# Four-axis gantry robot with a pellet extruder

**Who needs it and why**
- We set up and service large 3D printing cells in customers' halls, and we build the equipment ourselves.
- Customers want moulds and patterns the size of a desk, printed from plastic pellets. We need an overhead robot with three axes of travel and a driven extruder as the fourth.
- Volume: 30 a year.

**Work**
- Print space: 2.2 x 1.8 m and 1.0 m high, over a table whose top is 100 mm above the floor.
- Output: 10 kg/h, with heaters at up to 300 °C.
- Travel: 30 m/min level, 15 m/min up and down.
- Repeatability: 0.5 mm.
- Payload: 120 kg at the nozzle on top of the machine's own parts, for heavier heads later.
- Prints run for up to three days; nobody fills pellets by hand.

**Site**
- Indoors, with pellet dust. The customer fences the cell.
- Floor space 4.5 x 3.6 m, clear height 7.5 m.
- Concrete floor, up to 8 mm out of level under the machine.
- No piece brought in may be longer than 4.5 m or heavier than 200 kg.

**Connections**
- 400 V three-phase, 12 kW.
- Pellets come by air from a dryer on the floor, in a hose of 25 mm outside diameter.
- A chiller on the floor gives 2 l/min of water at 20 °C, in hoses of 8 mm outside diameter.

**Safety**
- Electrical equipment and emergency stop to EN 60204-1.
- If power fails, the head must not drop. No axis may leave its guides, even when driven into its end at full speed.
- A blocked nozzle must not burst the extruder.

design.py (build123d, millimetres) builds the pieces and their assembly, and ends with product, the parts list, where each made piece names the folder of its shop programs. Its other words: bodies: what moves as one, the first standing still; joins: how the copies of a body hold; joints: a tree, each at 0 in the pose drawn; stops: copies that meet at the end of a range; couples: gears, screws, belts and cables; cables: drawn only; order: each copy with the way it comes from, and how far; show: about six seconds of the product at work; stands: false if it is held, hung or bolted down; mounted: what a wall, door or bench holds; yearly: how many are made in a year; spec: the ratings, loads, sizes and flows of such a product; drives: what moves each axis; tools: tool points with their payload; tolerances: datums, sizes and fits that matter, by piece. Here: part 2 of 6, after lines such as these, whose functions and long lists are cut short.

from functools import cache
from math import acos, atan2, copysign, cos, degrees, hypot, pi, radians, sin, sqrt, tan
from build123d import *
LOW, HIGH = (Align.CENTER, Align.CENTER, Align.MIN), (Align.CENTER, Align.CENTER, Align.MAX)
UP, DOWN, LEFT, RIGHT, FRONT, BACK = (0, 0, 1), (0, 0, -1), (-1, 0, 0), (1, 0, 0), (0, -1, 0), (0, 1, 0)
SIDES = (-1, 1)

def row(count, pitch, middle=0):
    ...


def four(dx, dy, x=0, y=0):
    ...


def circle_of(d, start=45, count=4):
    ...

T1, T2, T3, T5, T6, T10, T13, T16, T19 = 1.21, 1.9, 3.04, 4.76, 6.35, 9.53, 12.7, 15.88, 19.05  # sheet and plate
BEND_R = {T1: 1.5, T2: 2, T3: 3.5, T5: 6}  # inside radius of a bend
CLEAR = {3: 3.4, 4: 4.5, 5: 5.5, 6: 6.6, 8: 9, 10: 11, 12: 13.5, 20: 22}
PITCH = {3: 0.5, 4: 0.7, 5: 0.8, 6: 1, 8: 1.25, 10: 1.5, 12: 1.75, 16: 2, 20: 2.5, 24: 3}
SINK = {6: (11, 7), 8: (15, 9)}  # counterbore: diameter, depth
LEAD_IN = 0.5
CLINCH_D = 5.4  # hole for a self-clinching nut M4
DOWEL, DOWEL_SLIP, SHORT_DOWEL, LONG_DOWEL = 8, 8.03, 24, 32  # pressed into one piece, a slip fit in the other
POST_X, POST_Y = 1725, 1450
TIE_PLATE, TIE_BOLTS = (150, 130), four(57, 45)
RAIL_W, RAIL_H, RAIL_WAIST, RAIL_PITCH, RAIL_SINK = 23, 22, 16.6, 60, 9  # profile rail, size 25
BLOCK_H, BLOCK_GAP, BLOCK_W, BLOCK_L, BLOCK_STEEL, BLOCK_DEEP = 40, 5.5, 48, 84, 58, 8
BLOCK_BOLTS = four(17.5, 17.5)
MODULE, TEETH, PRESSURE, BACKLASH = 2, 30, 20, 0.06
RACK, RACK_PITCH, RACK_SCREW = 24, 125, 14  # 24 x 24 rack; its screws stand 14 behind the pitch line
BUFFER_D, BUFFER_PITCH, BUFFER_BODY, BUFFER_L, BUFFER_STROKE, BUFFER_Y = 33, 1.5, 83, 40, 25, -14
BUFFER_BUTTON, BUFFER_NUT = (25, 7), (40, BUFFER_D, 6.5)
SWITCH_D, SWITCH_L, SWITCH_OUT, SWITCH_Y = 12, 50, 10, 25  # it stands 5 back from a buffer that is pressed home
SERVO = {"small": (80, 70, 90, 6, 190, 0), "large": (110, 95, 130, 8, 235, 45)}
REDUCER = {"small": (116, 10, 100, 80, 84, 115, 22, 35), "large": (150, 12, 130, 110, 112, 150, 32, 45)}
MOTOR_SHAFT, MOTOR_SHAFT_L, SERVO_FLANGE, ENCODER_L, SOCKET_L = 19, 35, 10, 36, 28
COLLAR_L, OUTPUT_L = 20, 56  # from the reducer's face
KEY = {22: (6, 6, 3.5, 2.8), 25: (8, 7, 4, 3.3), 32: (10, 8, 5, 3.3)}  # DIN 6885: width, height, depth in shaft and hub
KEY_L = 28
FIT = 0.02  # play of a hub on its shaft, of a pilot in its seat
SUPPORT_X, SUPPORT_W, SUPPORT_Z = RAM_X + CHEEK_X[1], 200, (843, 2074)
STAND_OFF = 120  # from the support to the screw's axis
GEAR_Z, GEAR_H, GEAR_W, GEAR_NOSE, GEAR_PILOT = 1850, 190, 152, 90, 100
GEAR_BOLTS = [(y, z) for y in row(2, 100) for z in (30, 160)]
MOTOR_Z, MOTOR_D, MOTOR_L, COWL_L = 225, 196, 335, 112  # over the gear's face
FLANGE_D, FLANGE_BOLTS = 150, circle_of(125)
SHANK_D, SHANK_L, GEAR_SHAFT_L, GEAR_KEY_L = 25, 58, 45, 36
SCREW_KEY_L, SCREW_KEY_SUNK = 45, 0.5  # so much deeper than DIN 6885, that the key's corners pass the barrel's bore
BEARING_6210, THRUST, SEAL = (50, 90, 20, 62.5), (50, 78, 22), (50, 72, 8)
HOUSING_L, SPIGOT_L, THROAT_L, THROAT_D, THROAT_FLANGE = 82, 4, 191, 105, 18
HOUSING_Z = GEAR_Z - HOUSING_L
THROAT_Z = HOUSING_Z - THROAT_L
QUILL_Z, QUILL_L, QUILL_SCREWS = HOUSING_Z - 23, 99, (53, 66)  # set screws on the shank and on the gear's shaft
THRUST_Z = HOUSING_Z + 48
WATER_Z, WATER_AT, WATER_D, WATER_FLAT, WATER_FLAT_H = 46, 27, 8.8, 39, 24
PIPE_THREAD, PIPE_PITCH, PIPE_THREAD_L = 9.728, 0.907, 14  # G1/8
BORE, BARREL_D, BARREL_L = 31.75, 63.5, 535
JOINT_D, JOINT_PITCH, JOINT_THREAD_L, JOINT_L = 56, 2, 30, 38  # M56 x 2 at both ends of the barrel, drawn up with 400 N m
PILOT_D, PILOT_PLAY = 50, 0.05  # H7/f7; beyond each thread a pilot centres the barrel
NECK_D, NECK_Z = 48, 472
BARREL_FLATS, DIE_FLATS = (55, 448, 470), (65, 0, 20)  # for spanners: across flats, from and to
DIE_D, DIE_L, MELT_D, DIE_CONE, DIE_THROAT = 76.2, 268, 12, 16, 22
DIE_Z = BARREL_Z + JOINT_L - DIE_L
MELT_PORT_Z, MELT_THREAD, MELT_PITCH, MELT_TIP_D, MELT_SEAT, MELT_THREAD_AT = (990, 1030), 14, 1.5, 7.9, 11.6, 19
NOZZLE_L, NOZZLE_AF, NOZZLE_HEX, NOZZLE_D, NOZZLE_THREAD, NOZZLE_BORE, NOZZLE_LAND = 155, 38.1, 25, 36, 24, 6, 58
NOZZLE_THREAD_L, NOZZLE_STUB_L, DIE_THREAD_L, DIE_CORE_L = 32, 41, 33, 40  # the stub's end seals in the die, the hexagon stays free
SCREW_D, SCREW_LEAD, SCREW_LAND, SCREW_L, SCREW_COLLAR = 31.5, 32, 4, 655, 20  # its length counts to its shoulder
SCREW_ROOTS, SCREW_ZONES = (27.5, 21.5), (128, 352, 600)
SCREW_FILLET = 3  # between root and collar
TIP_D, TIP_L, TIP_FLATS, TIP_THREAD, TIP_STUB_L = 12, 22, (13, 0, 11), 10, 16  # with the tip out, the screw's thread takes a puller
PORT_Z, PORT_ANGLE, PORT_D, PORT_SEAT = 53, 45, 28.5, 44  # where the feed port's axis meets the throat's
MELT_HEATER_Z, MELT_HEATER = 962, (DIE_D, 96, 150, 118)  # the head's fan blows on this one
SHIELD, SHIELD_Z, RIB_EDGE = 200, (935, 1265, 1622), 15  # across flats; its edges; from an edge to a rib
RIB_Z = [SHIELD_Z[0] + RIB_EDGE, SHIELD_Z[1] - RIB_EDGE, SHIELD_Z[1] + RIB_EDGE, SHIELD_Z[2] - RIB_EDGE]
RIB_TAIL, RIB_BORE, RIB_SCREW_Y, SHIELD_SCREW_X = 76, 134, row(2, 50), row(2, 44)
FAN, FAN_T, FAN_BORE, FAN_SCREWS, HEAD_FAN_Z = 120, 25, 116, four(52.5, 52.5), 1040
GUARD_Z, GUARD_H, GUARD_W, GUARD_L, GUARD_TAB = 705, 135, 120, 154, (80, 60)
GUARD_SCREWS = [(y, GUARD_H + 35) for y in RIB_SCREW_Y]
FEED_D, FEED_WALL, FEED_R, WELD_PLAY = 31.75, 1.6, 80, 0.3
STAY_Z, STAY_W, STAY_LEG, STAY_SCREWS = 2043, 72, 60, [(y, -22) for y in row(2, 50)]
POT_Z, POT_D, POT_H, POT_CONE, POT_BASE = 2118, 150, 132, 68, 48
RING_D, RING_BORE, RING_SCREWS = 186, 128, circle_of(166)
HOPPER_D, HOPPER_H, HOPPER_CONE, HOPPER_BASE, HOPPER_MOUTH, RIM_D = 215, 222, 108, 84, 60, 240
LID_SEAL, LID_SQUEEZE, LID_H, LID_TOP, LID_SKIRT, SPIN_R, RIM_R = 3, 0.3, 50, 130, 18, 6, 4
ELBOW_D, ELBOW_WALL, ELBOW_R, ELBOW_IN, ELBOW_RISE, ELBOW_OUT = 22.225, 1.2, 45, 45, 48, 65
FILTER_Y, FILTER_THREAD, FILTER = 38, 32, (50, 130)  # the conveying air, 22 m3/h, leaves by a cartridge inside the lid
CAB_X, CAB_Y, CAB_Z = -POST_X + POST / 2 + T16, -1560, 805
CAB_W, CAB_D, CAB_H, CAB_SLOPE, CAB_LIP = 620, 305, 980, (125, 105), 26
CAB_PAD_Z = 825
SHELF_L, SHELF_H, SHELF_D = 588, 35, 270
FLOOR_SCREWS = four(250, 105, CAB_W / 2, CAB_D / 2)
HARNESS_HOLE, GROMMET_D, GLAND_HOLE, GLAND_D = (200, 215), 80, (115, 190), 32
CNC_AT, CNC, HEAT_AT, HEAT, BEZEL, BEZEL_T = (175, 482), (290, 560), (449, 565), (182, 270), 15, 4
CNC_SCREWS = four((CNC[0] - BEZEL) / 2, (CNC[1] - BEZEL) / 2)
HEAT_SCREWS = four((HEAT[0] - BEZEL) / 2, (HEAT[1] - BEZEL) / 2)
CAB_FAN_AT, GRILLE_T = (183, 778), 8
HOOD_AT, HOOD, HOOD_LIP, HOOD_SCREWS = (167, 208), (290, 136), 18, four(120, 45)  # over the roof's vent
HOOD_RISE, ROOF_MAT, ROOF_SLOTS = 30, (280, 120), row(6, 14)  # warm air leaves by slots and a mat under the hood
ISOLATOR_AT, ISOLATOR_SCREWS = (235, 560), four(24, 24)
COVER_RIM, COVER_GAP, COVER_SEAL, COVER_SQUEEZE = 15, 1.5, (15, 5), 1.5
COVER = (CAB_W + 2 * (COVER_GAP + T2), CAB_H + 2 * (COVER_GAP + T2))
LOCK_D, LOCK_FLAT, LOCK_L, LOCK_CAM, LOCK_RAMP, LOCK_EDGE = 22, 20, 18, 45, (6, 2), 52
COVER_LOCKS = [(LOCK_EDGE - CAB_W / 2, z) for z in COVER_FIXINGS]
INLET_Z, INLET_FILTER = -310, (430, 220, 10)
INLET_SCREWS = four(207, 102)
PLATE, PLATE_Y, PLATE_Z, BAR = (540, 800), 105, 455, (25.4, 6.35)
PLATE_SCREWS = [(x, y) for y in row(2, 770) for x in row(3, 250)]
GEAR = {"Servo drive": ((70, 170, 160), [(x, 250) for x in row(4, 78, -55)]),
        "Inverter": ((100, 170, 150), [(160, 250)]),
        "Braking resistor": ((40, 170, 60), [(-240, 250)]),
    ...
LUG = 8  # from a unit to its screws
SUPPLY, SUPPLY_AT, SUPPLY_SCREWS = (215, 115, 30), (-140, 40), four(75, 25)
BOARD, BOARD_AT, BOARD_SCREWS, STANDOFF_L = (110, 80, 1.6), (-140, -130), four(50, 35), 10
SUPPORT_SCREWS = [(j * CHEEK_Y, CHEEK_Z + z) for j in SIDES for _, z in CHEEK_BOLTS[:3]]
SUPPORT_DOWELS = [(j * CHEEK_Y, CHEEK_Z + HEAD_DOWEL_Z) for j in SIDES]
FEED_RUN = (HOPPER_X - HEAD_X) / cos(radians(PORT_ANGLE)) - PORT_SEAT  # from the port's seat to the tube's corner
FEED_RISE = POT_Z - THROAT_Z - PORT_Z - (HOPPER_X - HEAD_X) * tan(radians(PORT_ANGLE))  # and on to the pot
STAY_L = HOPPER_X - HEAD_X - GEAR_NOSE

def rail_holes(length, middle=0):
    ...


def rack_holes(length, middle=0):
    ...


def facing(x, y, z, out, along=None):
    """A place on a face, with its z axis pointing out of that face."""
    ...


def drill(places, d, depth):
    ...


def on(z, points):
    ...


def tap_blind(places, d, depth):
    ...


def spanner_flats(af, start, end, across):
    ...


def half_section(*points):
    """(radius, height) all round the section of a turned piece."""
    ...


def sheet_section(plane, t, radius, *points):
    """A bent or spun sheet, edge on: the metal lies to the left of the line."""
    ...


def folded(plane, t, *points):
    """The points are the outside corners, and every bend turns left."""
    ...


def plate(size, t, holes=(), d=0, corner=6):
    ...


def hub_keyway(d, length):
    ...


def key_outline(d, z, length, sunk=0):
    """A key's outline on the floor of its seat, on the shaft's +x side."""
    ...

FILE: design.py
def make_head_support():
    def face(points):
        return [(y, z - SUPPORT_Z[0], T16) for y, z in points]

    with BuildPart() as support:
        with BuildSketch():
            RectangleRounded(SUPPORT_W, SUPPORT_Z[1] - SUPPORT_Z[0], 3, align=(Align.CENTER, Align.MIN))
        extrude(amount=T16)
        drill(face(SUPPORT_SCREWS), CLEAR[10], T16)
        drill(face(SUPPORT_DOWELS), DOWEL_SLIP, T16)
        drill(face((y, GEAR_Z + z) for y, z in GEAR_BOLTS), CLEAR[12], T16)
        drill(face([(y, z) for z in RIB_Z for y in RIB_SCREW_Y] + [(y, GUARD_Z + z) for y, z in GUARD_SCREWS]), CLEAR[6], T16)
    return support.part


# ================================================================ extruder; sections are (radius, height)
C = LEAD_IN
RING_ROOM = SPIGOT_L + BEARING_6210[2] + 0.3  # the radial bearing floats, and leaves the thrust to the other
HOUSING_OUTSIDE = [(FLANGE_D / 2 - C, 0), (FLANGE_D / 2, C), (FLANGE_D / 2, HOUSING_L - C), (FLANGE_D / 2 - C, HOUSING_L)]
HOUSING_BORE = [(BEARING_6210[1] / 2 + C, 0), (BEARING_6210[1] / 2, C), (BEARING_6210[1] / 2, RING_ROOM), (THRUST[1] / 2 + 0.5, RING_ROOM),
                (THRUST[1] / 2 + 0.5, THRUST_Z + THRUST[2] - HOUSING_Z), (27, THRUST_Z + THRUST[2] - HOUSING_Z)]
HOUSING_PILOT = [(27, HOUSING_L - 4.5), ((GEAR_PILOT + FIT) / 2, HOUSING_L - 4.5), ((GEAR_PILOT + FIT) / 2, HOUSING_L - C), (GEAR_PILOT / 2 + C, HOUSING_L)]


PLUGS = {d: facing(-FLANGE_D / 2, 0, QUILL_Z + z - HOUSING_Z, LEFT) for d, z in zip((6, 8), QUILL_SCREWS)}  # ways to the set screws, and for grease


def make_bearing_housing():
    with BuildPart() as housing:
        revolve(half_section(*HOUSING_BORE, *HOUSING_PILOT, *HOUSING_OUTSIDE[::-1]), Axis.Z)
        drill(on(HOUSING_L, FLANGE_BOLTS), CLEAR[10], HOUSING_L)
        for d, plug in PLUGS.items():
            drill([plug], round(d - PITCH[d] + 0.01, 1), FLANGE_D / 2)
            drill([plug], d, 12)
    return housing.part


JOURNAL = 25.005  # k5 in both bearings
QUILL_STEPS = (HOUSING_Z + SPIGOT_L + BEARING_6210[2] - QUILL_Z, THRUST_Z - 14 - QUILL_Z, THRUST_Z - QUILL_Z)
QUILL_PROFILE = [(JOURNAL - 1, 0), (JOURNAL, 3), (JOURNAL, QUILL_STEPS[0]), (29, QUILL_STEPS[0]), (29, QUILL_STEPS[1]), (34, QUILL_STEPS[1]),
                 (34, QUILL_STEPS[2]), (JOURNAL, QUILL_STEPS[2]), (JOURNAL, QUILL_L - C), (JOURNAL - C, QUILL_L)]


def make_quill():
    """Joins the gear's shaft to the screw, and leads the melt's thrust into the thrust bearing."""
    r = (SHANK_D + FIT) / 2
    with BuildPart() as quill:
        revolve(half_section((r, C), (r + C, 0), *QUILL_PROFILE, (r + C, QUILL_L), (r, QUILL_L - C)), Axis.Z)
        hub_keyway(SHANK_D, QUILL_L)
        drill([facing(-34, 0, z, LEFT) for z in QUILL_SCREWS], 6, 34)
    return quill.part


THROAT_TOP = THROAT_L + SPIGOT_L
SPIGOT_R = (BEARING_6210[1] - PILOT_PLAY) / 2
THROAT_OUTSIDE = [(THROAT_D / 2 - 1, 0), (THROAT_D / 2, 1), (THROAT_D / 2, THROAT_L - THROAT_FLANGE), (FLANGE_D / 2, THROAT_L - THROAT_FLANGE),
                  (FLANGE_D / 2, THROAT_L), (SPIGOT_R, THROAT_L), (SPIGOT_R, THROAT_TOP - C), (SPIGOT_R - C, THROAT_TOP)]
THROAT_SEAL_Z = THROAT_TOP - SEAL[2] - 2
THROAT_RECESS = [(SEAL[1] / 2 + C, THROAT_TOP), (SEAL[1] / 2, THROAT_TOP - 1.5), (SEAL[1] / 2, THROAT_SEAL_Z), (26, THROAT_SEAL_Z),
                 (26, QUILL_Z - THROAT_Z - 2), (BORE / 2, QUILL_Z - THROAT_Z - 2)]
RELIEF = 6  # run-out of the M56 threads
SOCKET = [(JOINT_D / 2 + C, 0), (JOINT_D / 2, C), (JOINT_D / 2, JOINT_THREAD_L - RELIEF), (JOINT_D / 2 + C, JOINT_THREAD_L - RELIEF),
          (JOINT_D / 2 + C, JOINT_THREAD_L), (PILOT_D / 2 + C, JOINT_THREAD_L), (PILOT_D / 2, JOINT_THREAD_L + C), (PILOT_D / 2, JOINT_L), (BORE / 2, JOINT_L)]
WATER_PORTS = [facing(i * WATER_AT, WATER_FLAT, WATER_Z, BACK) for i in SIDES] + [facing(-WATER_FLAT, -WATER_AT, WATER_Z, LEFT)]  # in, out, plug
WATER_WAY_L = WATER_FLAT + WATER_AT + WATER_D / 2 + 1.6
PORT = Location((0, 0, PORT_Z), (0, 90 - PORT_ANGLE, 0))
PORT_SOCKET = FEED_D + 0.25


def make_throat():
    with BuildPart() as throat:
        revolve(half_section(*THROAT_OUTSIDE, *THROAT_RECESS, *SOCKET[::-1]), Axis.Z)
        drill(on(THROAT_L, FLANGE_BOLTS), CLEAR[10], THROAT_FLANGE)
        with Locations(PORT):
            Cylinder(PORT_D / 2, 95, align=LOW, mode=Mode.SUBTRACT)
        with Locations(PORT * Pos(0, 0, PORT_SEAT)):
            Cylinder(PORT_SOCKET / 2, 51, align=LOW, mode=Mode.SUBTRACT)
        with Locations(facing(0, WATER_FLAT, WATER_Z, BACK), facing(-WATER_FLAT, 0, WATER_Z, LEFT)):
            Box(2 * WATER_FLAT, WATER_FLAT_H, WATER_FLAT, align=LOW, mode=Mode.SUBTRACT)
        drill(WATER_PORTS, WATER_D, WATER_WAY_L)
        drill(WATER_PORTS, PIPE_THREAD, PIPE_THREAD_L)
    return throat.part


PILOT_R, PILOT_L = (PILOT_D - PILOT_PLAY) / 2, JOINT_L - JOINT_THREAD_L + 1
BARREL_PILOT = [(PILOT_R - C, 0), (PILOT_R, C), (PILOT_R, PILOT_L), (JOINT_D / 2 - 1.5, PILOT_L), (JOINT_D / 2, PILOT_L + 1.5)]
BARREL_END = BARREL_PILOT + [(JOINT_D / 2, JOINT_L + 1 - RELIEF), (JOINT_D / 2 - 1.5, JOINT_L + 1 - RELIEF),
                             (JOINT_D / 2 - 1.5, JOINT_L + 1), (BARREL_D / 2, JOINT_L + 1)]  # the end faces seal, the shoulders stay free
NECK_TOP = BARREL_L - JOINT_L - 1 + RELIEF
BARREL_NECK = [(BARREL_D / 2, NECK_Z), (NECK_D / 2, NECK_Z), (NECK_D / 2, NECK_TOP), (JOINT_D / 2, NECK_TOP)]  # it keeps the heat from the inlet


def make_barrel():
    with BuildPart() as barrel:
        revolve(half_section((BORE / 2, 0), *BARREL_END, *BARREL_NECK, *[(r, BARREL_L - z) for r, z in BARREL_PILOT[::-1]], (BORE / 2, BARREL_L)), Axis.Z)
        spanner_flats(*BARREL_FLATS, BARREL_D)
    return barrel.part


SCREW_KEY_Z, SCREW_TAP_L = SCREW_L + 27, TIP_STUB_L + 3
SCREW_ROOT = [(SCREW_ROOTS[0] / 2, 0), (SCREW_ROOTS[0] / 2, SCREW_ZONES[0]), (SCREW_ROOTS[1] / 2, SCREW_ZONES[1]), (SCREW_ROOTS[1] / 2, SCREW_L - SCREW_COLLAR)]
SCREW_SHANK = [(SCREW_D / 2, SCREW_L), (SHANK_D / 2, SCREW_L), (SHANK_D / 2, SCREW_L + SHANK_L - C), (SHANK_D / 2 - C, SCREW_L + SHANK_L)]


def make_screw():
    """One unbroken flight; the root thickens evenly over the seven turns of the melting zone."""
    with BuildPart() as turn:  # one turn of the flight
        with BuildLine():
            Helix(SCREW_LEAD, SCREW_LEAD, SCREW_D / 2)
        with BuildSketch(Plane.XZ):
            with Locations((SCREW_D / 2, 0)):
                Rectangle(7, SCREW_LAND, align=(Align.MAX, Align.CENTER))
        sweep(is_frenet=True)
    with BuildPart() as screw:
        with Locations(*[(0, 0, k * SCREW_LEAD) for k in range(-1, SCREW_ZONES[-1] // SCREW_LEAD + 1)]):
            add(turn.part)
        Box(2 * SCREW_D, 2 * SCREW_D, SCREW_ZONES[-1], align=LOW, mode=Mode.INTERSECT)
        revolve(half_section((0, 0), *SCREW_ROOT, (SCREW_D / 2, SCREW_L - SCREW_COLLAR), *SCREW_SHANK, (0, SCREW_L + SHANK_L)), Axis.Z)
        fillet(screw.edges().filter_by(GeomType.CIRCLE).sort_by_distance((0, 0, SCREW_L - SCREW_COLLAR))[0], SCREW_FILLET)
        extrude(key_outline(SHANK_D, SCREW_KEY_Z, SCREW_KEY_L, SCREW_KEY_SUNK), KEY[SHANK_D][1], mode=Mode.SUBTRACT)
        tap_blind([facing(0, 0, 0, DOWN)], TIP_THREAD, SCREW_TAP_L)
    return screw.part


TIP_CONE = [(TIP_D / 2, -TIP_L), (SCREW_ROOTS[0] / 2, 0)]
TIP_STUB = [(3.9, 0), (3.9, 3.15), (TIP_THREAD / 2, 3.15), (TIP_THREAD / 2, TIP_STUB_L - 1), (TIP_THREAD / 2 - 1, TIP_STUB_L)]


def make_screw_tip():
    """Drawn up with 30 N m; the melt drags at it with about 1."""
    af, start, end = TIP_FLATS
    with BuildPart() as tip:
        revolve(half_section((0, -TIP_L), *TIP_CONE, *TIP_STUB, (0, TIP_STUB_L)), Axis.Z)
        spanner_flats(af, start - TIP_L, end - TIP_L, SCREW_D)
    return tip.part


DIE_OUTSIDE = [(DIE_D / 2 - 1, 0), (DIE_D / 2, 1), (DIE_D / 2, DIE_L - 1), (DIE_D / 2 - 1, DIE_L)]
DIE_SOCKET = [(r, DIE_L - z) for r, z in SOCKET]
DIE_FUNNEL = [(DIE_THROAT / 2, DIE_L - JOINT_L - DIE_CONE), (MELT_D / 2, DIE_L - JOINT_L - DIE_CONE - 3)]  # a taper, then a drill's point
MELT_CORE = MELT_THREAD - MELT_PITCH
MELT_PORT = [(MELT_TIP_D / 2, 0), (MELT_TIP_D / 2, MELT_SEAT), (MELT_CORE / 2, MELT_SEAT + (MELT_CORE - MELT_TIP_D) / 2), (MELT_CORE / 2, MELT_THREAD_AT),
             (MELT_THREAD / 2, MELT_THREAD_AT), (MELT_THREAD / 2, DIE_D)]


def make_die():
    core = (NOZZLE_THREAD - PITCH[NOZZLE_THREAD]) / 2
    with BuildPart() as port:
        revolve(half_section((0, 0), *MELT_PORT, (0, DIE_D)), Axis.Z)
    with BuildPart() as die:
        revolve(half_section(*DIE_OUTSIDE, *DIE_SOCKET, *DIE_FUNNEL, (MELT_D / 2, DIE_CORE_L), (core, DIE_CORE_L), (core, DIE_THREAD_L),
                             (NOZZLE_THREAD / 2, DIE_THREAD_L), (NOZZLE_THREAD / 2, 0)), Axis.Z)
        spanner_flats(*DIE_FLATS, DIE_D)
        with Locations(*[facing(0, 0, z - DIE_Z, LEFT) for z in MELT_PORT_Z]):
            add(port.part, mode=Mode.SUBTRACT)
    return die.part


NOZZLE_TOP = NOZZLE_L + NOZZLE_STUB_L
NOZZLE_TIP = [(5, 0), (NOZZLE_D / 2, 30), (NOZZLE_D / 2, NOZZLE_L - NOZZLE_HEX)]
NOZZLE_STUB = [(10, NOZZLE_L), (10, NOZZLE_L + RELIEF), (NOZZLE_THREAD / 2, NOZZLE_L + RELIEF),
               (NOZZLE_THREAD / 2, NOZZLE_L + NOZZLE_THREAD_L - 2), (10, NOZZLE_L + NOZZLE_THREAD_L), (10, NOZZLE_TOP - C), (10 - C, NOZZLE_TOP)]


def make_nozzle():
    with BuildPart() as nozzle:
        with BuildSketch(Plane.XY.offset(NOZZLE_L - NOZZLE_HEX)):
            RegularPolygon(NOZZLE_AF / 2, 6, major_radius=False)
        extrude(amount=NOZZLE_HEX)
        revolve(half_section((0, 0), *NOZZLE_TIP, (NOZZLE_D / 2, NOZZLE_L), *NOZZLE_STUB, (0, NOZZLE_TOP)), Axis.Z)
        revolve(half_section((0, 0), (NOZZLE_BORE / 2, 0), (NOZZLE_BORE / 2, NOZZLE_LAND - 1.8), (MELT_D / 2, NOZZLE_LAND),
                             (MELT_D / 2, NOZZLE_TOP), (0, NOZZLE_TOP)), Axis.Z, mode=Mode.SUBTRACT)
    return nozzle.part


def rib(bore):
    flat = SHIELD / 2 - T1
    with BuildPart() as piece:
        with BuildSketch() as outline:
            RegularPolygon(flat, 8, major_radius=False, rotation=22.5)
            fillet(outline.vertices(), 6)
            Rectangle(STAND_OFF, RIB_TAIL, align=(Align.MAX, Align.CENTER))
            Circle(bore / 2, mode=Mode.SUBTRACT)
        extrude(amount=T13 / 2, both=True)
        tap_blind([facing(-STAND_OFF, y, 0, LEFT) for y in RIB_SCREW_Y], 6, 16)
        tap_blind([facing(x, j * flat, 0, (0, j, 0)) for j in SIDES for x in SHIELD_SCREW_X]
                  + [facing(flat, y, 0, RIGHT) for y in SHIELD_SCREW_X], 5, 12)
    return piece.part


@cache
def make_shield_rib():
    return rib(RIB_BORE)


def make_die_guide():
    return rib(DIE_D + 2)  # it catches the die at a knock, and lets the barrel grow as it warms


def shield(height, closed):
    """The front half of the heat shield; turned over, it is the rear half."""
    a, b = SHIELD / 2, SHIELD / 2 * tan(radians(22.5))
    line = [(2 - a, -b - 2), (-b, -a), (b, -a)] + ([(a, -b), (a, -0.5)] if closed else [(a - 3, -b - 3)])
    with BuildPart() as half:
        extrude(folded(Plane.XY, T1, *line), height / 2 - 0.5, both=True)
        drill([facing(x, -a, z, FRONT) for x in SHIELD_SCREW_X for z in row(2, height - 2 * RIB_EDGE)], CLEAR[5], T1)
    return half.part


@cache
def make_upper_shield():
    return shield(SHIELD_Z[2] - SHIELD_Z[1], True)


@cache
def make_lower_shield():
    return shield(SHIELD_Z[1] - SHIELD_Z[0], False)


def make_fan_plate():
    """Closes the lower shield's right side; its origin lies on the fan's axis."""
    with BuildPart() as piece:
        with BuildSketch() as outline:
            with Locations((0, sum(SHIELD_Z[:2]) / 2 - HEAD_FAN_Z)):
                Rectangle(84, SHIELD_Z[1] - SHIELD_Z[0] - 1)
            Rectangle(FAN + 6, FAN + 6)
            fillet(outline.vertices(), 4)
            RectangleRounded(76, 100, 20, mode=Mode.SUBTRACT)
        extrude(amount=T5)
        drill(on(T5, FAN_SCREWS), 4, T5)
        drill([(y, z - HEAD_FAN_Z, T5) for y in SHIELD_SCREW_X for z in RIB_Z[:2]], CLEAR[5], T5)
    return piece.part


def make_guard_back():
    with BuildPart() as back:
        with BuildSketch() as outline:
            Rectangle(GUARD_W, GUARD_H, align=(Align.CENTER, Align.MIN))
            with Locations((0, GUARD_H)):
                Rectangle(*GUARD_TAB, align=(Align.CENTER, Align.MIN))
            fillet(outline.vertices().group_by(Axis.Y)[-1], 6)
        extrude(amount=T6)
        drill(on(T6, GUARD_SCREWS), 6, T6)
    return back.part


@cache
def make_guard_side():
    with BuildPart() as side:
        with BuildSketch() as outline:
            Rectangle(GUARD_L - T6, GUARD_H, align=(Align.MIN, Align.CENTER))
            fillet(outline.vertices().group_by(Axis.X)[-1], 4)
            with Locations(((GUARD_L + T6) / 2, 0)):
                with GridLocations(58, 1, 2, 1):
                    RectangleRounded(46, GUARD_H - 32, 6, mode=Mode.SUBTRACT)
        extrude(amount=T6 / 2, both=True)
    return side.part


# ================================================================ hopper
def bent_tube(d, wall, radius, *points):
    with BuildPart() as tube:
        with BuildLine() as path:
            FilletPolyline(*points, radius=radius)
        with BuildSketch(Plane(points[0], z_dir=path.line % 0)):
            Circle(d / 2)
            Circle(d / 2 - wall, mode=Mode.SUBTRACT)
        sweep()
    return tube.part


FEED_LINE = [(0, 0, FEED_RISE), (0, 0, 0), (-FEED_RUN * cos(radians(PORT_ANGLE)), 0, -FEED_RUN * sin(radians(PORT_ANGLE)))]
ELBOW_LINE = [(0, 0, -ELBOW_IN), (0, 0, ELBOW_RISE), (-ELBOW_R - ELBOW_OUT, 0, ELBOW_RISE)]


def make_feed_tube():
    """Its origin is the corner under the hopper."""
    return bent_tube(FEED_D, FEED_WALL, FEED_R, *FEED_LINE)


def make_hopper_stay():
    with BuildPart() as stay:
        extrude(folded(Plane.XZ, T5, (STAY_L + 28, 0), (0, 0), (0, -STAY_LEG)), STAY_W / 2, both=True)
        drill([(STAY_L, 0, 0)], FEED_D + WELD_PLAY, T5)
        drill([facing(0, y, z, LEFT) for y, z in STAY_SCREWS], CLEAR[6], T5)
    return stay.part


# outside lines of the spun pieces, from the middle hole to the edge
POT_LINE = [(FEED_D / 2 - FEED_WALL, 0), (POT_BASE / 2, 0), (POT_D / 2, POT_CONE), (POT_D / 2, POT_H)]
HOPPER_LINE = [(HOPPER_MOUTH / 2, 0), (HOPPER_BASE / 2, 0), (HOPPER_D / 2, HOPPER_CONE), (HOPPER_D / 2, HOPPER_H - T1), (RIM_D / 2, HOPPER_H - T1)]
LID_LINE = [((ELBOW_D + WELD_PLAY) / 2, 0), (LID_TOP / 2, 0), (HOPPER_D / 2, LID_H - LID_SKIRT), (HOPPER_D / 2, LID_H - T1), (RIM_D / 2, LID_H - T1)]


def spun(line, radius=SPIN_R):
    with BuildPart() as piece:
        revolve(sheet_section(Plane.XZ, T1, radius, *line), Axis.Z)
    return piece.part


def make_pot():
    return spun(POT_LINE)


def make_pot_collar():
    """Leads a push on the hopper from the pot's cone into the feed tube, past the thin floor"""
    return make_ring(POT_BASE, FEED_D + WELD_PLAY, T6)


def make_hopper():
    return spun(HOPPER_LINE, RIM_R)


def make_lid():
    with BuildPart() as lid:
        add(spun(LID_LINE, RIM_R))
        drill([(0, -FILTER_Y, T1)], FILTER_THREAD + 0.5, T1)
    return lid.part


def ring(bore, screw_hole):
    with BuildPart() as piece:
        with BuildSketch():
            Circle(RING_D / 2)
            Circle(bore / 2, mode=Mode.SUBTRACT)
        extrude(amount=T6)
        drill(on(T6, RING_SCREWS), screw_hole, T6)
    return piece.part


def make_pot_ring():
    return ring(RING_BORE, CLEAR[6])


def make_hopper_ring():
    return ring(HOPPER_MOUTH, 6)


def make_elbow():
    return bent_tube(ELBOW_D, ELBOW_WALL, ELBOW_R, *ELBOW_LINE)


# ================================================================ cabinet
CAB_LINE = [(CAB_D, CAB_H), (CAB_SLOPE[0], CAB_H), (0, CAB_H - CAB_SLOPE[1]), (0, 0), (CAB_D, 0)]
CAB_BOLTS = [(-POST_Y - CAB_Y + y, CAB_PAD_Z + z) for y, z in TIE_BOLTS]


def make_cabinet_shell():
    with BuildPart() as shell:
        extrude(folded(Plane.YZ, T2, *CAB_LINE), CAB_W, dir=RIGHT)
        with BuildSketch(Plane.XZ):
            for at, (w, h) in ((CNC_AT, CNC), (HEAT_AT, HEAT)):
                with Locations(at):
                    RectangleRounded(w - 2 * BEZEL, h - 2 * BEZEL, 3)
        extrude(amount=-T2, mode=Mode.SUBTRACT)
        drill([facing(at[0] + x, 0, at[1] + z, FRONT) for at, screws in ((CNC_AT, CNC_SCREWS), (HEAT_AT, HEAT_SCREWS)) for x, z in screws], CLINCH_D, T2)
        drill(on(T2, FLOOR_SCREWS), CLEAR[6], T2)
        drill(on(T2, [HARNESS_HOLE]), GROMMET_D, T2)
        drill(on(T2, [GLAND_HOLE]), GLAND_D + 0.4, T2)
        drill([(HOOD_AT[0] + x, HOOD_AT[1] + y, CAB_H) for x, y in HOOD_SCREWS], CLEAR[4], T2)
        with BuildSketch(Plane.XY.offset(CAB_H)):
            with Locations(*[(HOOD_AT[0], HOOD_AT[1] + y) for y in ROOF_SLOTS]):
                SlotOverall(200, 7)
        extrude(amount=-T2, mode=Mode.SUBTRACT)
    return shell.part


def make_roof_hood():
    """Its origin lies on its upper face."""
    y = HOOD[1] / 2
    with BuildPart() as hood:
        extrude(folded(Plane.YZ, T2, (y, -HOOD_LIP), (y, 0), (-y, 0), (-y, -HOOD_LIP)), HOOD[0] / 2, both=True)
        drill(on(0, HOOD_SCREWS), CLEAR[4], T2)
    return hood.part


def cabinet_side():
    """The left wall, with the lip that the cover seals on."""
    with BuildPart() as side:
        extrude(folded(Plane.XY, T2, (CAB_LIP, CAB_D), (0, CAB_D), (0, 0)), CAB_H, dir=UP)
        with BuildSketch(Plane.YZ) as room:
            Polygon((CAB_D + 20, 0), (CAB_D + 20, CAB_H), *CAB_LINE[1:4], align=None)
            offset(amount=-T2)
            fillet(room.vertices(), 4)
        extrude(amount=CAB_LIP, mode=Mode.INTERSECT)
    return side.part


def make_left_wall():
    y, z = ISOLATOR_AT
    with BuildPart() as wall:
        add(cabinet_side())
        drill([facing(0, *bolt, LEFT) for bolt in CAB_BOLTS], CLEAR[12], T2)
        drill([facing(0, y, z, LEFT)], 12, T2)
        drill([facing(0, y + dy, z + dz, LEFT) for dy, dz in ISOLATOR_SCREWS], CLEAR[4], T2)
    return wall.part


def make_right_wall():
    y, z = CAB_FAN_AT
    with BuildPart() as wall:
        add(cabinet_side())
        mirror(about=Plane.YZ, mode=Mode.REPLACE)
        drill([facing(0, y, z, RIGHT)], FAN_BORE, T2)
        drill([facing(0, y + dy, z + dz, RIGHT) for dy, dz in FAN_SCREWS], CLEAR[4], T2)
    return wall.part


@cache
def make_sill():
    """Carries the walls' lips on along the floor and the roof."""
    with BuildPart() as sill:
        Box(CAB_W - 2 * CAB_LIP, CAB_LIP - T2, T2, align=HIGH)
    return sill.part


def make_cabinet_cover():
    """Its origin lies on its inner face."""
    with BuildPart() as cover:
        with Locations((0, 0, T2)):
            Box(*COVER, COVER_RIM, align=HIGH)
        fillet(cover.edges().group_by(Axis.Z)[-1], BEND_R[T2] + T2)
        offset(amount=-T2, openings=cover.faces().sort_by(Axis.Z)[0])
        with Locations(*on(T2, four(COVER[0] / 2, COVER[1] / 2))):  # reliefs at the corners
            Box(12, 12, COVER_RIM, align=HIGH, mode=Mode.SUBTRACT)
        with BuildSketch():
            with Locations((0, INLET_Z)):  # the cooling air comes in here
                with GridLocations(135, 14, 3, 14):
                    SlotOverall(120, 7)
        extrude(amount=T2, mode=Mode.SUBTRACT)
        extrude(lock_outline(COVER_LOCKS, 0.3), T2, mode=Mode.SUBTRACT)
        drill([(x, INLET_Z + y, T2) for x, y in INLET_SCREWS], CLEAR[4], T2)
    return cover.part


def lock_outline(places, play):
    """The flats keep a lock from turning."""
    with BuildSketch() as outline:
        with Locations(*places):
            Circle((LOCK_D + play) / 2)
            Rectangle(2 * LOCK_D, LOCK_FLAT + play, mode=Mode.INTERSECT)
    return outline.sketch


@cache
def make_cross_bar():
    with BuildPart() as bar:
        Box(CAB_W - 2 * T2, *BAR, align=HIGH)
        drill([(x, 0, 0) for x, _ in PLATE_SCREWS[:3]], 5, BAR[1])
    return bar.part


GEAR_SCREWS = [(x, y + j * (size[1] / 2 + LUG)) for size, places in GEAR.values() for x, y in places for j in SIDES]


def make_mounting_plate():
    with BuildPart() as piece:
        add(plate(PLATE, T3, PLATE_SCREWS, CLEAR[5]))
        drill(on(T3, GEAR_SCREWS), CLINCH_D, T3)
        drill([(SUPPLY_AT[0] + x, SUPPLY_AT[1] + y, T3) for x, y in SUPPLY_SCREWS], CLEAR[4], T3)
        drill([(BOARD_AT[0] + x, BOARD_AT[1] + y, T3) for x, y in BOARD_SCREWS], 3, T3)
    return piece.part


def make_shelf():
    """Its origin lies on the cabinet's middle plane, at the end that is welded to the plate."""
    def top(points):
        return [(x - T13, y - CAB_D / 2, 0) for x, y in points]

    d = SHELF_D / 2
    with BuildPart() as shelf:
        extrude(folded(Plane.YZ, T3, (d, -SHELF_H), (d, 0), (-d, 0), (-d, -SHELF_H)), SHELF_L, dir=RIGHT)
        drill(top(FLOOR_SCREWS), CLEAR[6], T3)
        drill(top([HARNESS_HOLE]), GROMMET_D, T3)
        drill(top([GLAND_HOLE]), 56, T3)
    return shelf.part


def make_interface_board():
    return plate(BOARD[:2], BOARD[2], BOARD_SCREWS, 3.2, 2)


# ================================================================ bought: screws and nuts
def hexagon(af, z, height, mode=Mode.ADD):
    extrude(hexagon_outline(af, z), height, mode=mode)


def hexagon_outline(af, z):
    with BuildSketch(Plane.XY.offset(z)) as outline:
        RegularPolygon(af / 2, 6, major_radius=False)
    return outline.sketch


def round_bar(d, z0, z1, mode=Mode.ADD):
    with Locations((0, 0, z0)):
        Cylinder(d / 2, z1 - z0, align=LOW, mode=mode)


def block(w, h, z0, z1, x=0, y=0, mode=Mode.ADD):
    with Locations((x, y, z0)):
        Box(w, h, z1 - z0, align=LOW, mode=mode)


@cache
def make_cap_screw(d, length):
    head, key = {3: (5.5, 2.5), 4: (7, 3), 5: (8.5, 4), 6: (10, 5), 8: (13, 6), 10: (16, 8), 12: (18, 10)}[d]
    with BuildPart() as screw:
        round_bar(head, 0, d)
        round_bar(d, -length, 0)
        hexagon(key, 0.45 * d, d, Mode.SUBTRACT)
    return screw.part


@cache
def make_button_screw(d, length):
    head, height, key = {4: (7.6, 2.2, 2.5), 5: (9.5, 2.75, 3), 6: (10.5, 3.3, 4), 8: (14, 4.4, 5)}[d]
    with BuildPart() as screw:
        revolve(half_section((0, -length), (d / 2, -length), (d / 2, 0), (head / 2, 0), (head / 2, 0.15 * height),
                             (0.4 * head, 0.7 * height), (0.25 * head, height), (0, height)), Axis.Z)
        hexagon(key, 0.35 * height, height, Mode.SUBTRACT)
    return screw.part


@cache
def make_bolt(length):
    with BuildPart() as bolt:  # M12
        hexagon(18, 0, 7.5)
        round_bar(12, -length, 0)
    return bolt.part


@cache
def make_set_screw(length, d=6):
    socket = {6: 3.5, 16: 9.75}[d]
    with BuildPart() as screw:
        round_bar(d, -length, 0)
        chamfer(screw.edges().sort_by(Axis.Z)[0], 0.6)
        hexagon(d / 2, -socket, socket, Mode.SUBTRACT)
    return screw.part


@cache
def make_dowel(length):
    with BuildPart() as dowel:
        round_bar(DOWEL, 0, length)
        chamfer(dowel.edges().filter_by(GeomType.CIRCLE), 0.8)
    return dowel.part


@cache
def make_nut(d, af, height):
    with BuildPart() as nut:
        hexagon(af, 0, height)
        round_bar(d, 0, height, Mode.SUBTRACT)
    return nut.part


@cache
def make_clinch_nut():
    with BuildPart() as nut:  # M4
        round_bar(7.9, 0, 2)
        round_bar(CLINCH_D, -0.9, 0)
        round_bar(4, -0.9, 2, Mode.SUBTRACT)
    return nut.part


@cache
def make_ring(outside, bore, height):
    with BuildPart() as piece:
        round_bar(outside, 0, height)
        round_bar(bore, 0, height, Mode.SUBTRACT)
    return piece.part


STUD_FLANGE, LUG_T, LUG_REACH, LUG_TUBE, LOCK_WASHER = 1, 1.7, 18, 5.5, (11.8, 6.1, 1.6)


def make_earth_stud():
    """ISO 13918, type PT."""
    with BuildPart() as stud:
        round_bar(7.5, 0, STUD_FLANGE)
        round_bar(6, 0, 12)
        chamfer(stud.edges().sort_by(Axis.Z)[-1], 0.6)
    return stud.part


def make_earth_lug():
    with BuildPart() as lug:
        with BuildSketch():
            with Locations((4, 0)):
                SlotOverall(18, 10)
            Circle(3.2, mode=Mode.SUBTRACT)
        extrude(amount=LUG_T)
        with BuildSketch(Plane.YZ.offset(LUG_REACH)):
            with Locations((0, LUG_TUBE / 2 + 0.2)):
                Circle(LUG_TUBE / 2)
        extrude(amount=-9)
    return lug.part


ANCHOR_H = 48  # what stands out of the floor; 170 more are set in resin and take the nut's pull


@cache
def make_anchor():
    with BuildPart() as anchor:
        round_bar(20, 0, ANCHOR_H)
        chamfer(anchor.edges().sort_by(Axis.Z)[-1], 1.5)
    return anchor.part


@cache
def make_key(d, length, sunk=0):
    with BuildPart() as key:
        extrude(key_outline(d, 0, length, sunk), KEY[d][1])
    return key.part


# ================================================================ bought: guides, racks, bearings
def rail_section(play):
    w, n, h = RAIL_W / 2 + play, RAIL_WAIST / 2 + play, RAIL_H
    with BuildSketch(Plane.YZ) as section:
        with BuildLine():
            Polyline((0, -play), (w, -play), (w, h * 0.45), (n, h * 0.58), (n, h * 0.68), (w, h * 0.8), (w, h * 0.95 + play),
                     (w - h * 0.05, h + play), (0, h + play), close=True)
        make_face()
        mirror(about=Plane.YZ)
    return section.sketch


@cache
def make_rail(length):
    with BuildPart() as rail:
        extrude(rail_section(0), length / 2, both=True)
        with Locations(*[(x, 0, RAIL_H) for x in rail_holes(length)]):
            CounterBoreHole(3.5, 5.5, RAIL_SINK, RAIL_H)
    return rail.part


@cache
def make_block():
    with BuildPart() as piece:
        block(BLOCK_STEEL, BLOCK_W, BLOCK_GAP, BLOCK_H)
        chamfer(piece.edges().filter_by(Axis.X).group_by(Axis.Z)[-1], 0.8)
        block(BLOCK_L, BLOCK_W - 1.5, BLOCK_GAP, BLOCK_H - 1.7)  # end caps with their wipers
        extrude(rail_section(0.15), BLOCK_L / 2, both=True, mode=Mode.SUBTRACT)
        drill(on(BLOCK_H, BLOCK_BOLTS), 6, BLOCK_DEEP)
    return piece.part

@cache
def make_rack(length):
    """Its origin lies on the pitch line, in a gap; the teeth point to -y."""
    pitch, slope = pi * MODULE, tan(radians(PRESSURE))
    gap, count = pitch / 4 + 0.05, int(length / 2 / pitch - 0.5)
    teeth = [(k * pitch + side * (gap - y * slope), y) for k in range(-count, count + 1)
             for side, y in ((-1, -MODULE), (-1, 1.25 * MODULE), (1, 1.25 * MODULE), (1, -MODULE))]
    with BuildPart() as rack:
        with BuildSketch():
            Polygon((-length / 2, RACK - MODULE), (-length / 2, -MODULE), *teeth, (length / 2, -MODULE), (length / 2, RACK - MODULE), align=None)
        extrude(amount=RACK, clean=False)
        with Locations(*[(x, RACK_SCREW, RACK) for x in rack_holes(length)]):
            CounterBoreHole(3.5, 5.5, SINK[6][1], RACK)
    return rack.part


BUFFER_NOSE, BUFFER_ROD = BUFFER_L - BUFFER_BUTTON[1] - BUFFER_STROKE, 10


@cache
def make_buffer():
    """The shock absorber's rod and button."""
    with BuildPart() as rod:
        round_bar(BUFFER_BUTTON[0], BUFFER_L - BUFFER_BUTTON[1], BUFFER_L)
        chamfer(rod.edges().sort_by(Axis.Z)[-1], 1)
        round_bar(BUFFER_ROD, BUFFER_NOSE - 20, BUFFER_L - BUFFER_BUTTON[1])
    return rod.part


@cache
def make_buffer_body():
    with BuildPart() as body:
        round_bar(BUFFER_D, BUFFER_NOSE - BUFFER_BODY, BUFFER_NOSE)
        chamfer(body.edges().filter_by(GeomType.CIRCLE), 1)
        round_bar(BUFFER_ROD + 0.05, BUFFER_NOSE - 22 - BUFFER_STROKE, BUFFER_NOSE, Mode.SUBTRACT)
    return body.part


@cache
def make_buffer_nut():
    with BuildPart() as nut:
        add(make_ring(*BUFFER_NUT))
        with PolarLocations(BUFFER_NUT[0] / 2, 4):  # for a hook spanner
            Box(3, 5, BUFFER_NUT[2], align=LOW, mode=Mode.SUBTRACT)
    return nut.part


@cache
def make_switch():
    with BuildPart() as switch:
        round_bar(SWITCH_D, SWITCH_OUT - SWITCH_L, SWITCH_OUT)
        chamfer(switch.edges().filter_by(GeomType.CIRCLE), 0.8)
    return switch.part


def make_inner_ring(bearing):
    return make_ring(bearing[3], bearing[0], bearing[2])


@cache
def make_outer_ring(bearing):
    """With its balls and seals, which stand back from the faces."""
    _, outside, width, inner = bearing
    with BuildPart() as piece:
        add(make_ring(outside, outside - 8, width))
        with Locations((0, 0, 0.3)):
            add(make_ring(outside - 8, inner + 0.1, width - 0.6))
    return piece.part


ROLLER, ROLLERS = 9, 16
THRUST_WASHER = (THRUST[2] - ROLLER) / 2


def make_shaft_washer():
    return make_ring(THRUST[1] - 0.2, THRUST[0], THRUST_WASHER)


def make_housing_washer():
    return make_ring(THRUST[1], THRUST[0] + 2, THRUST_WASHER)


def make_thrust_rollers():
    with BuildPart() as rollers:
        add(make_ring(THRUST[1] - 0.4, THRUST[0] + 0.4, ROLLER - 3).moved(Pos(0, 0, 1.5)))  # the cage
        with Locations((0, 0, ROLLER / 2)):
            with PolarLocations((THRUST[0] + THRUST[1]) / 4, ROLLERS):
                Cylinder(ROLLER / 2, ROLLER, rotation=(0, 90, 0))
    return rollers.part


def make_shaft_seal():
    r, outside, w = SEAL[0] / 2, SEAL[1] / 2, SEAL[2]
    with BuildPart() as seal:  # the lip points at the dust
        revolve(half_section((outside, 0), (outside, w), (r + 1.8, w), (r + 1.6, 0.7 * w), (r, 0.28 * w), (r + 1.8, 0.4), (r + 3, 1.2),
                             (r + 2.4, 0.7 * w), (outside - 3, 0.7 * w), (outside - 3, 0)), Axis.Z)
    return seal.part


# ================================================================ bought: servo motors; origin on the flange, shaft toward -z
def servo_outline(size, z):
    frame, _, circle, screw, *_ = SERVO[size]
    with BuildSketch(Plane.XY.offset(z)) as outline:
        Rectangle(frame, frame)
        Rectangle(circle - 2.5 * screw, circle - 2.5 * screw, rotation=45, mode=Mode.INTERSECT)
    return outline.sketch


def servo_socket(size, z, d):
    with Locations(facing(SERVO[size][0] / 2, 0, z, RIGHT)):
        Cylinder(d / 2, SOCKET_L, align=LOW)


def servo_heights(size):
    """Its back face, and the two ends of its iron."""
    *_, length, brake = SERVO[size]
    return length - ENCODER_L, 26, length - ENCODER_L - 24 - brake


@cache
def make_servo_housing(size):
    frame, pilot, circle, screw, *_ = SERVO[size]
    back = servo_heights(size)[0]
    with BuildPart() as housing:
        add(plate((frame, frame), SERVO_FLANGE, circle_of(circle), CLEAR[screw], 5))
        extrude(servo_outline(size, SERVO_FLANGE), back - SERVO_FLANGE)
        round_bar(pilot, -3, 0)
        servo_socket(size, back - 20, 22)
        round_bar(frame - 16, 16, back - 14, Mode.SUBTRACT)
        round_bar(20.1, -3, back, Mode.SUBTRACT)  # its two bearings
    return housing.part


@cache
def make_servo_stator(size):
    frame, (_, start, end) = SERVO[size][0], servo_heights(size)
    with BuildPart() as stator:
        round_bar(frame - 16, start, end)
        round_bar(frame - 24, start - 8, end + 8)  # the winding's heads
        round_bar(frame / 2 + 1, start - 8, end + 8, Mode.SUBTRACT)
    return stator.part


@cache
def make_servo_rotor(size):
    frame, (back, start, end) = SERVO[size][0], servo_heights(size)
    with BuildPart() as rotor:
        round_bar(MOTOR_SHAFT, -MOTOR_SHAFT_L, -3)
        round_bar(20, -3, back + 8)
        round_bar(frame / 2, start, end)  # magnets
        round_bar(36, back + 8, back + 10)  # the encoder's disc
    return rotor.part


@cache
def make_servo_encoder(size):
    frame, back = SERVO[size][0], servo_heights(size)[0]
    with BuildPart() as encoder:
        extrude(servo_outline(size, back), ENCODER_L)
        chamfer(encoder.edges().group_by(Axis.Z)[-1], 3)
        servo_socket(size, back + 16, 16)
        round_bar(frame - 22, back, back + 11, Mode.SUBTRACT)  # its board lies over the disc
    return encoder.part


def make_servo_brake():
    back, _, end = servo_heights("large")
    with BuildPart() as brake:
        round_bar(SERVO["large"][0] - 16, end + 14, back - 14)
        round_bar(20.4, end + 14, back - 14, Mode.SUBTRACT)
    return brake.part


# ================================================================ bought: planetary reducers; origin on the output flange
CLAMP_D, CLAMP_L, CLAMP_X, SUN_D = 48, 44, 15, 14


def clamp_seat(size):
    return facing(CLAMP_X, 5, REDUCER[size][5] - 18, BACK)


@cache
def make_reducer_housing(size):
    flange, t, circle, pilot, body, length, _, collar = REDUCER[size]
    frame, motor_pilot, motor_circle, screw, *_ = SERVO[size]
    with BuildPart() as housing:
        round_bar(pilot, -4, 0)
        round_bar(flange, 0, t)
        round_bar(body, t, length - 30)
        with Locations((0, 0, length - 30)):
            add(plate((frame, frame), 30, corner=5))
        drill(on(t, circle_of(circle, 0)), CLEAR[screw], t)
        drill(on(length, circle_of(motor_circle)), screw, 18)
        round_bar(collar + 0.1, -4, 25, Mode.SUBTRACT)  # output bearings
        round_bar(body - 14, 25, length - CLAMP_L - 1, Mode.SUBTRACT)  # ring gear
        round_bar(CLAMP_D + 0.1, 25, length, Mode.SUBTRACT)
        round_bar(motor_pilot + FIT, length - 4, length, Mode.SUBTRACT)
        with Locations(clamp_seat(size)):
            Cylinder(5, frame, align=LOW, mode=Mode.SUBTRACT)  # for the key of the clamping hub
    return housing.part


@cache
def make_reducer_output(size):
    *_, body, length, shaft, collar = REDUCER[size]
    with BuildPart() as output:
        round_bar(shaft, -OUTPUT_L, -COLLAR_L)
        chamfer(output.edges().sort_by(Axis.Z)[0], 1)
        round_bar(collar, -COLLAR_L, 25.1)
        round_bar(body - 16, 25.1, length - CLAMP_L - 1.1)  # planet carrier
        round_bar(SUN_D + 2, 40, length, Mode.SUBTRACT)
        extrude(key_outline(shaft, -(OUTPUT_L + COLLAR_L) / 2, KEY_L), KEY[shaft][1])
    return output.part


@cache
def make_reducer_input(size):
    length = REDUCER[size][5]
    with BuildPart() as sun:
        round_bar(SUN_D, 41, length - CLAMP_L)
        round_bar(CLAMP_D, length - CLAMP_L, length - 6)
        round_bar(MOTOR_SHAFT, length - MOTOR_SHAFT_L - 1, length, Mode.SUBTRACT)
        block(CLAMP_D / 2, 1.5, length - 30, length, x=CLAMP_D / 4, mode=Mode.SUBTRACT)  # the clamping hub's slit
        with Locations(clamp_seat(size)):
            Cylinder(4.6, CLAMP_D, align=LOW, mode=Mode.SUBTRACT)
        drill([clamp_seat(size)], CLEAR[5], 5)
        drill([clamp_seat(size)], 5, CLAMP_D)
    return sun.part


# ================================================================ bought: the screw's geared motor; origin on its output face
TERMINAL_BOX = (90, 150, MOTOR_Z + 110)  # its size, how far it stands out behind, its height


def make_gear_case():
    with BuildPart() as case:
        with BuildSketch() as outline:
            with Locations(((GEAR_NOSE - STAND_OFF) / 2, 0)):
                Rectangle(GEAR_NOSE + STAND_OFF, GEAR_W)
            fillet(outline.vertices().group_by(Axis.X)[-1], 36)
        extrude(amount=GEAR_H)
        with BuildSketch(Plane.XZ.offset(-GEAR_W / 2)) as pocket:  # pockets between the feet
            with Locations((-80, GEAR_H / 2)):
                RectangleRounded(50, 96, 10)
        extrude(amount=22, mode=Mode.SUBTRACT)
        extrude(pocket.sketch.moved(Pos(0, 22 - GEAR_W, 0)), 22, mode=Mode.SUBTRACT)
        round_bar(GEAR_W - 4, GEAR_H, MOTOR_Z)
        round_bar(GEAR_PILOT, -4, 0)
        round_bar(120, 36, GEAR_H - 12, Mode.SUBTRACT)
        round_bar(35.1, -4, 36, Mode.SUBTRACT)
        round_bar(60, 36, MOTOR_Z, Mode.SUBTRACT)
        drill([facing(x, y, 0, DOWN) for x, y in FLANGE_BOLTS], 10, 24)
        drill([facing(-STAND_OFF, y, z, LEFT) for y, z in GEAR_BOLTS], 12, 24)
        drill([facing(GEAR_NOSE, y, STAY_Z - GEAR_Z + z, RIGHT) for y, z in STAY_SCREWS], 6, 14)
    return case.part


def make_gear_output():
    with BuildPart() as output:
        round_bar(SHANK_D, -GEAR_SHAFT_L, -4)
        chamfer(output.edges().sort_by(Axis.Z)[0], 1)
        round_bar(35, -4, 36.1)
        round_bar(112, 36.1, 80)
        round_bar(23, 59, 80, Mode.SUBTRACT)
        extrude(key_outline(SHANK_D, -25, GEAR_KEY_L), KEY[SHANK_D][1])
    return output.part


def make_screw_motor():
    top, (box, out, box_z) = MOTOR_Z + MOTOR_L, TERMINAL_BOX
    with BuildPart() as motor:
        round_bar(MOTOR_D - 6, MOTOR_Z, MOTOR_Z + 14)
        with BuildSketch(Plane.XY.offset(MOTOR_Z + 14)):
            Circle(MOTOR_D / 2 - 15)
            with PolarLocations(MOTOR_D / 2 - 9, 28):  # cooling ribs
                Rectangle(16, 4)
        extrude(amount=MOTOR_L - COWL_L)
        with BuildSketch(Plane.XZ.offset(-out)):
            with Locations((0, box_z)):
                RectangleRounded(box, box, 10)
        extrude(amount=out - MOTOR_D / 2 + 26)
        with Locations((0, out - 24, box_z - box / 2)):
            Cylinder(12, 20, align=HIGH)  # gland
        round_bar(100, MOTOR_Z + 25, top - COWL_L - 6, Mode.SUBTRACT)
        round_bar(28.1, MOTOR_Z, top, Mode.SUBTRACT)
    return motor.part


def make_motor_cowl():
    top = MOTOR_Z + MOTOR_L
    with BuildPart() as cowl:
        round_bar(MOTOR_D, top - COWL_L, top)
        fillet(cowl.edges().sort_by(Axis.Z)[-1], 28)
        offset(amount=-1, openings=cowl.faces().sort_by(Axis.Z)[0])
        with Locations((0, 0, top)):
            with GridLocations(14, 14, 7, 7):
                Box(10, 10, 4, mode=Mode.SUBTRACT)
    return cowl.part


def make_screw_rotor():
    top = MOTOR_Z + MOTOR_L
    with BuildPart() as rotor:
        round_bar(22, 60, MOTOR_Z)
        round_bar(28, MOTOR_Z, top - 30)
        round_bar(99, MOTOR_Z + 45, top - COWL_L - 26)
        round_bar(150, top - 42, top - 39)
        with Locations((0, 0, top - 39)):
            with PolarLocations(50, 7):  # its fan
                Box(48, 3, 24, align=LOW)
    return rotor.part


# ================================================================ bought: on the head
@cache
def make_heater(size):
    bore, outside, length, terminals = size
    with BuildPart() as heater:
        round_bar(outside, 0, length)
        block(26, 22, terminals - 20, terminals + 20, y=outside / 2 + 6)  # terminals and thermocouple
        block(22, 14, 8, length - 8, y=-outside / 2 - 3)  # clamp
        round_bar(bore, 0, length, Mode.SUBTRACT)
        block(3, outside / 2, 0, length, y=-outside / 4, mode=Mode.SUBTRACT)
    return heater.part


def make_melt_heater():
    with BuildPart() as heater:
        add(make_heater(MELT_HEATER))
        drill([facing(0, MELT_HEATER[1] / 2, z - MELT_HEATER_Z, BACK) for z in MELT_PORT_Z], 22, MELT_HEATER[1] / 2)
    return heater.part


PROBE_THREAD, PROBE_HEX, PROBE_L = (21, 36), (54, 66), 72  # from the die's axis


def melt_probe():
    """Its cone seals on the port's seat, and its tip ends at the melt's bore."""
    tip, neck = (MELT_TIP_D - 0.1) / 2, 5.25
    with BuildPart() as probe:
        revolve(half_section((0, MELT_D / 2), (tip, MELT_D / 2), (tip, MELT_SEAT - 0.05), (neck, MELT_SEAT + neck - MELT_TIP_D / 2), (neck, PROBE_HEX[0]),
                             (0, PROBE_HEX[0])), Axis.Z)
        round_bar(MELT_THREAD, *PROBE_THREAD)
        hexagon(16, PROBE_HEX[0], PROBE_HEX[1] - PROBE_HEX[0])
    return probe.part


def make_rupture_disc():
    with BuildPart() as disc:
        add(melt_probe())
        round_bar(5, MELT_D / 2 + 0.5, PROBE_HEX[1], Mode.SUBTRACT)
    return disc.part


def make_pressure_sensor():
    with BuildPart() as sensor:
        add(melt_probe())
        round_bar(8, PROBE_HEX[1], PROBE_L)
    return sensor.part


FITTING_H, WATER_HOSE = 21, 8


@cache
def make_water_fitting():
    with BuildPart() as fitting:
        hexagon(14, 0, 5)
        round_bar(13.8, 5, FITTING_H - 2.5)
        round_bar(12, FITTING_H - 2.5, FITTING_H)  # release collar
        round_bar(PIPE_THREAD, -6, 0)
        round_bar(6, -6, FITTING_H, Mode.SUBTRACT)
        round_bar(WATER_HOSE + 0.2, 2.5, FITTING_H, Mode.SUBTRACT)
    return fitting.part


def make_water_plug():
    with BuildPart() as plug:  # with its sealing ring
        round_bar(14, 0, 4.5)
        round_bar(PIPE_THREAD, -6.5, 0)
        hexagon(5, -0.5, 5, Mode.SUBTRACT)
    return plug.part


@cache
def make_fan_frame():
    with BuildPart() as frame:
        add(plate((FAN, FAN), FAN_T, FAN_SCREWS, 4.3, 7))
        round_bar(FAN_BORE - 0.4, 0, FAN_T, Mode.SUBTRACT)
        round_bar(42, 0, 3.4)
        block(FAN, 4.4, 0, 3.4)
        block(4.4, FAN, 0, 3.4)
    return frame.part


@cache
def make_fan_rotor():
    with BuildPart() as rotor:
        round_bar(42, 3.5, FAN_T - 0.5)
        with Locations((0, 0, 14)):
            with PolarLocations(36, 7):
                Box(36, 28, 1.5, rotation=(36, 0, 0))
    return rotor.part


@cache
def make_grille():
    with BuildPart() as grille:
        add(plate((FAN + 4, FAN + 4), GRILLE_T, FAN_SCREWS, CLEAR[4], 7))
        with GridLocations(0, 8, 1, 12):
            Box(94, 5, GRILLE_T, align=LOW, mode=Mode.SUBTRACT)
    return grille.part


# one gland for each cable, as (height, depth): the harness comes in on the ram's side, the head's leads leave on the other
BOX_INLETS, BOX_OUTLETS, GLAND_L = [(y, 35) for y in row(5, 36)], [(y, z) for z in (20, 50) for y in row(6, 30)][:11], 20
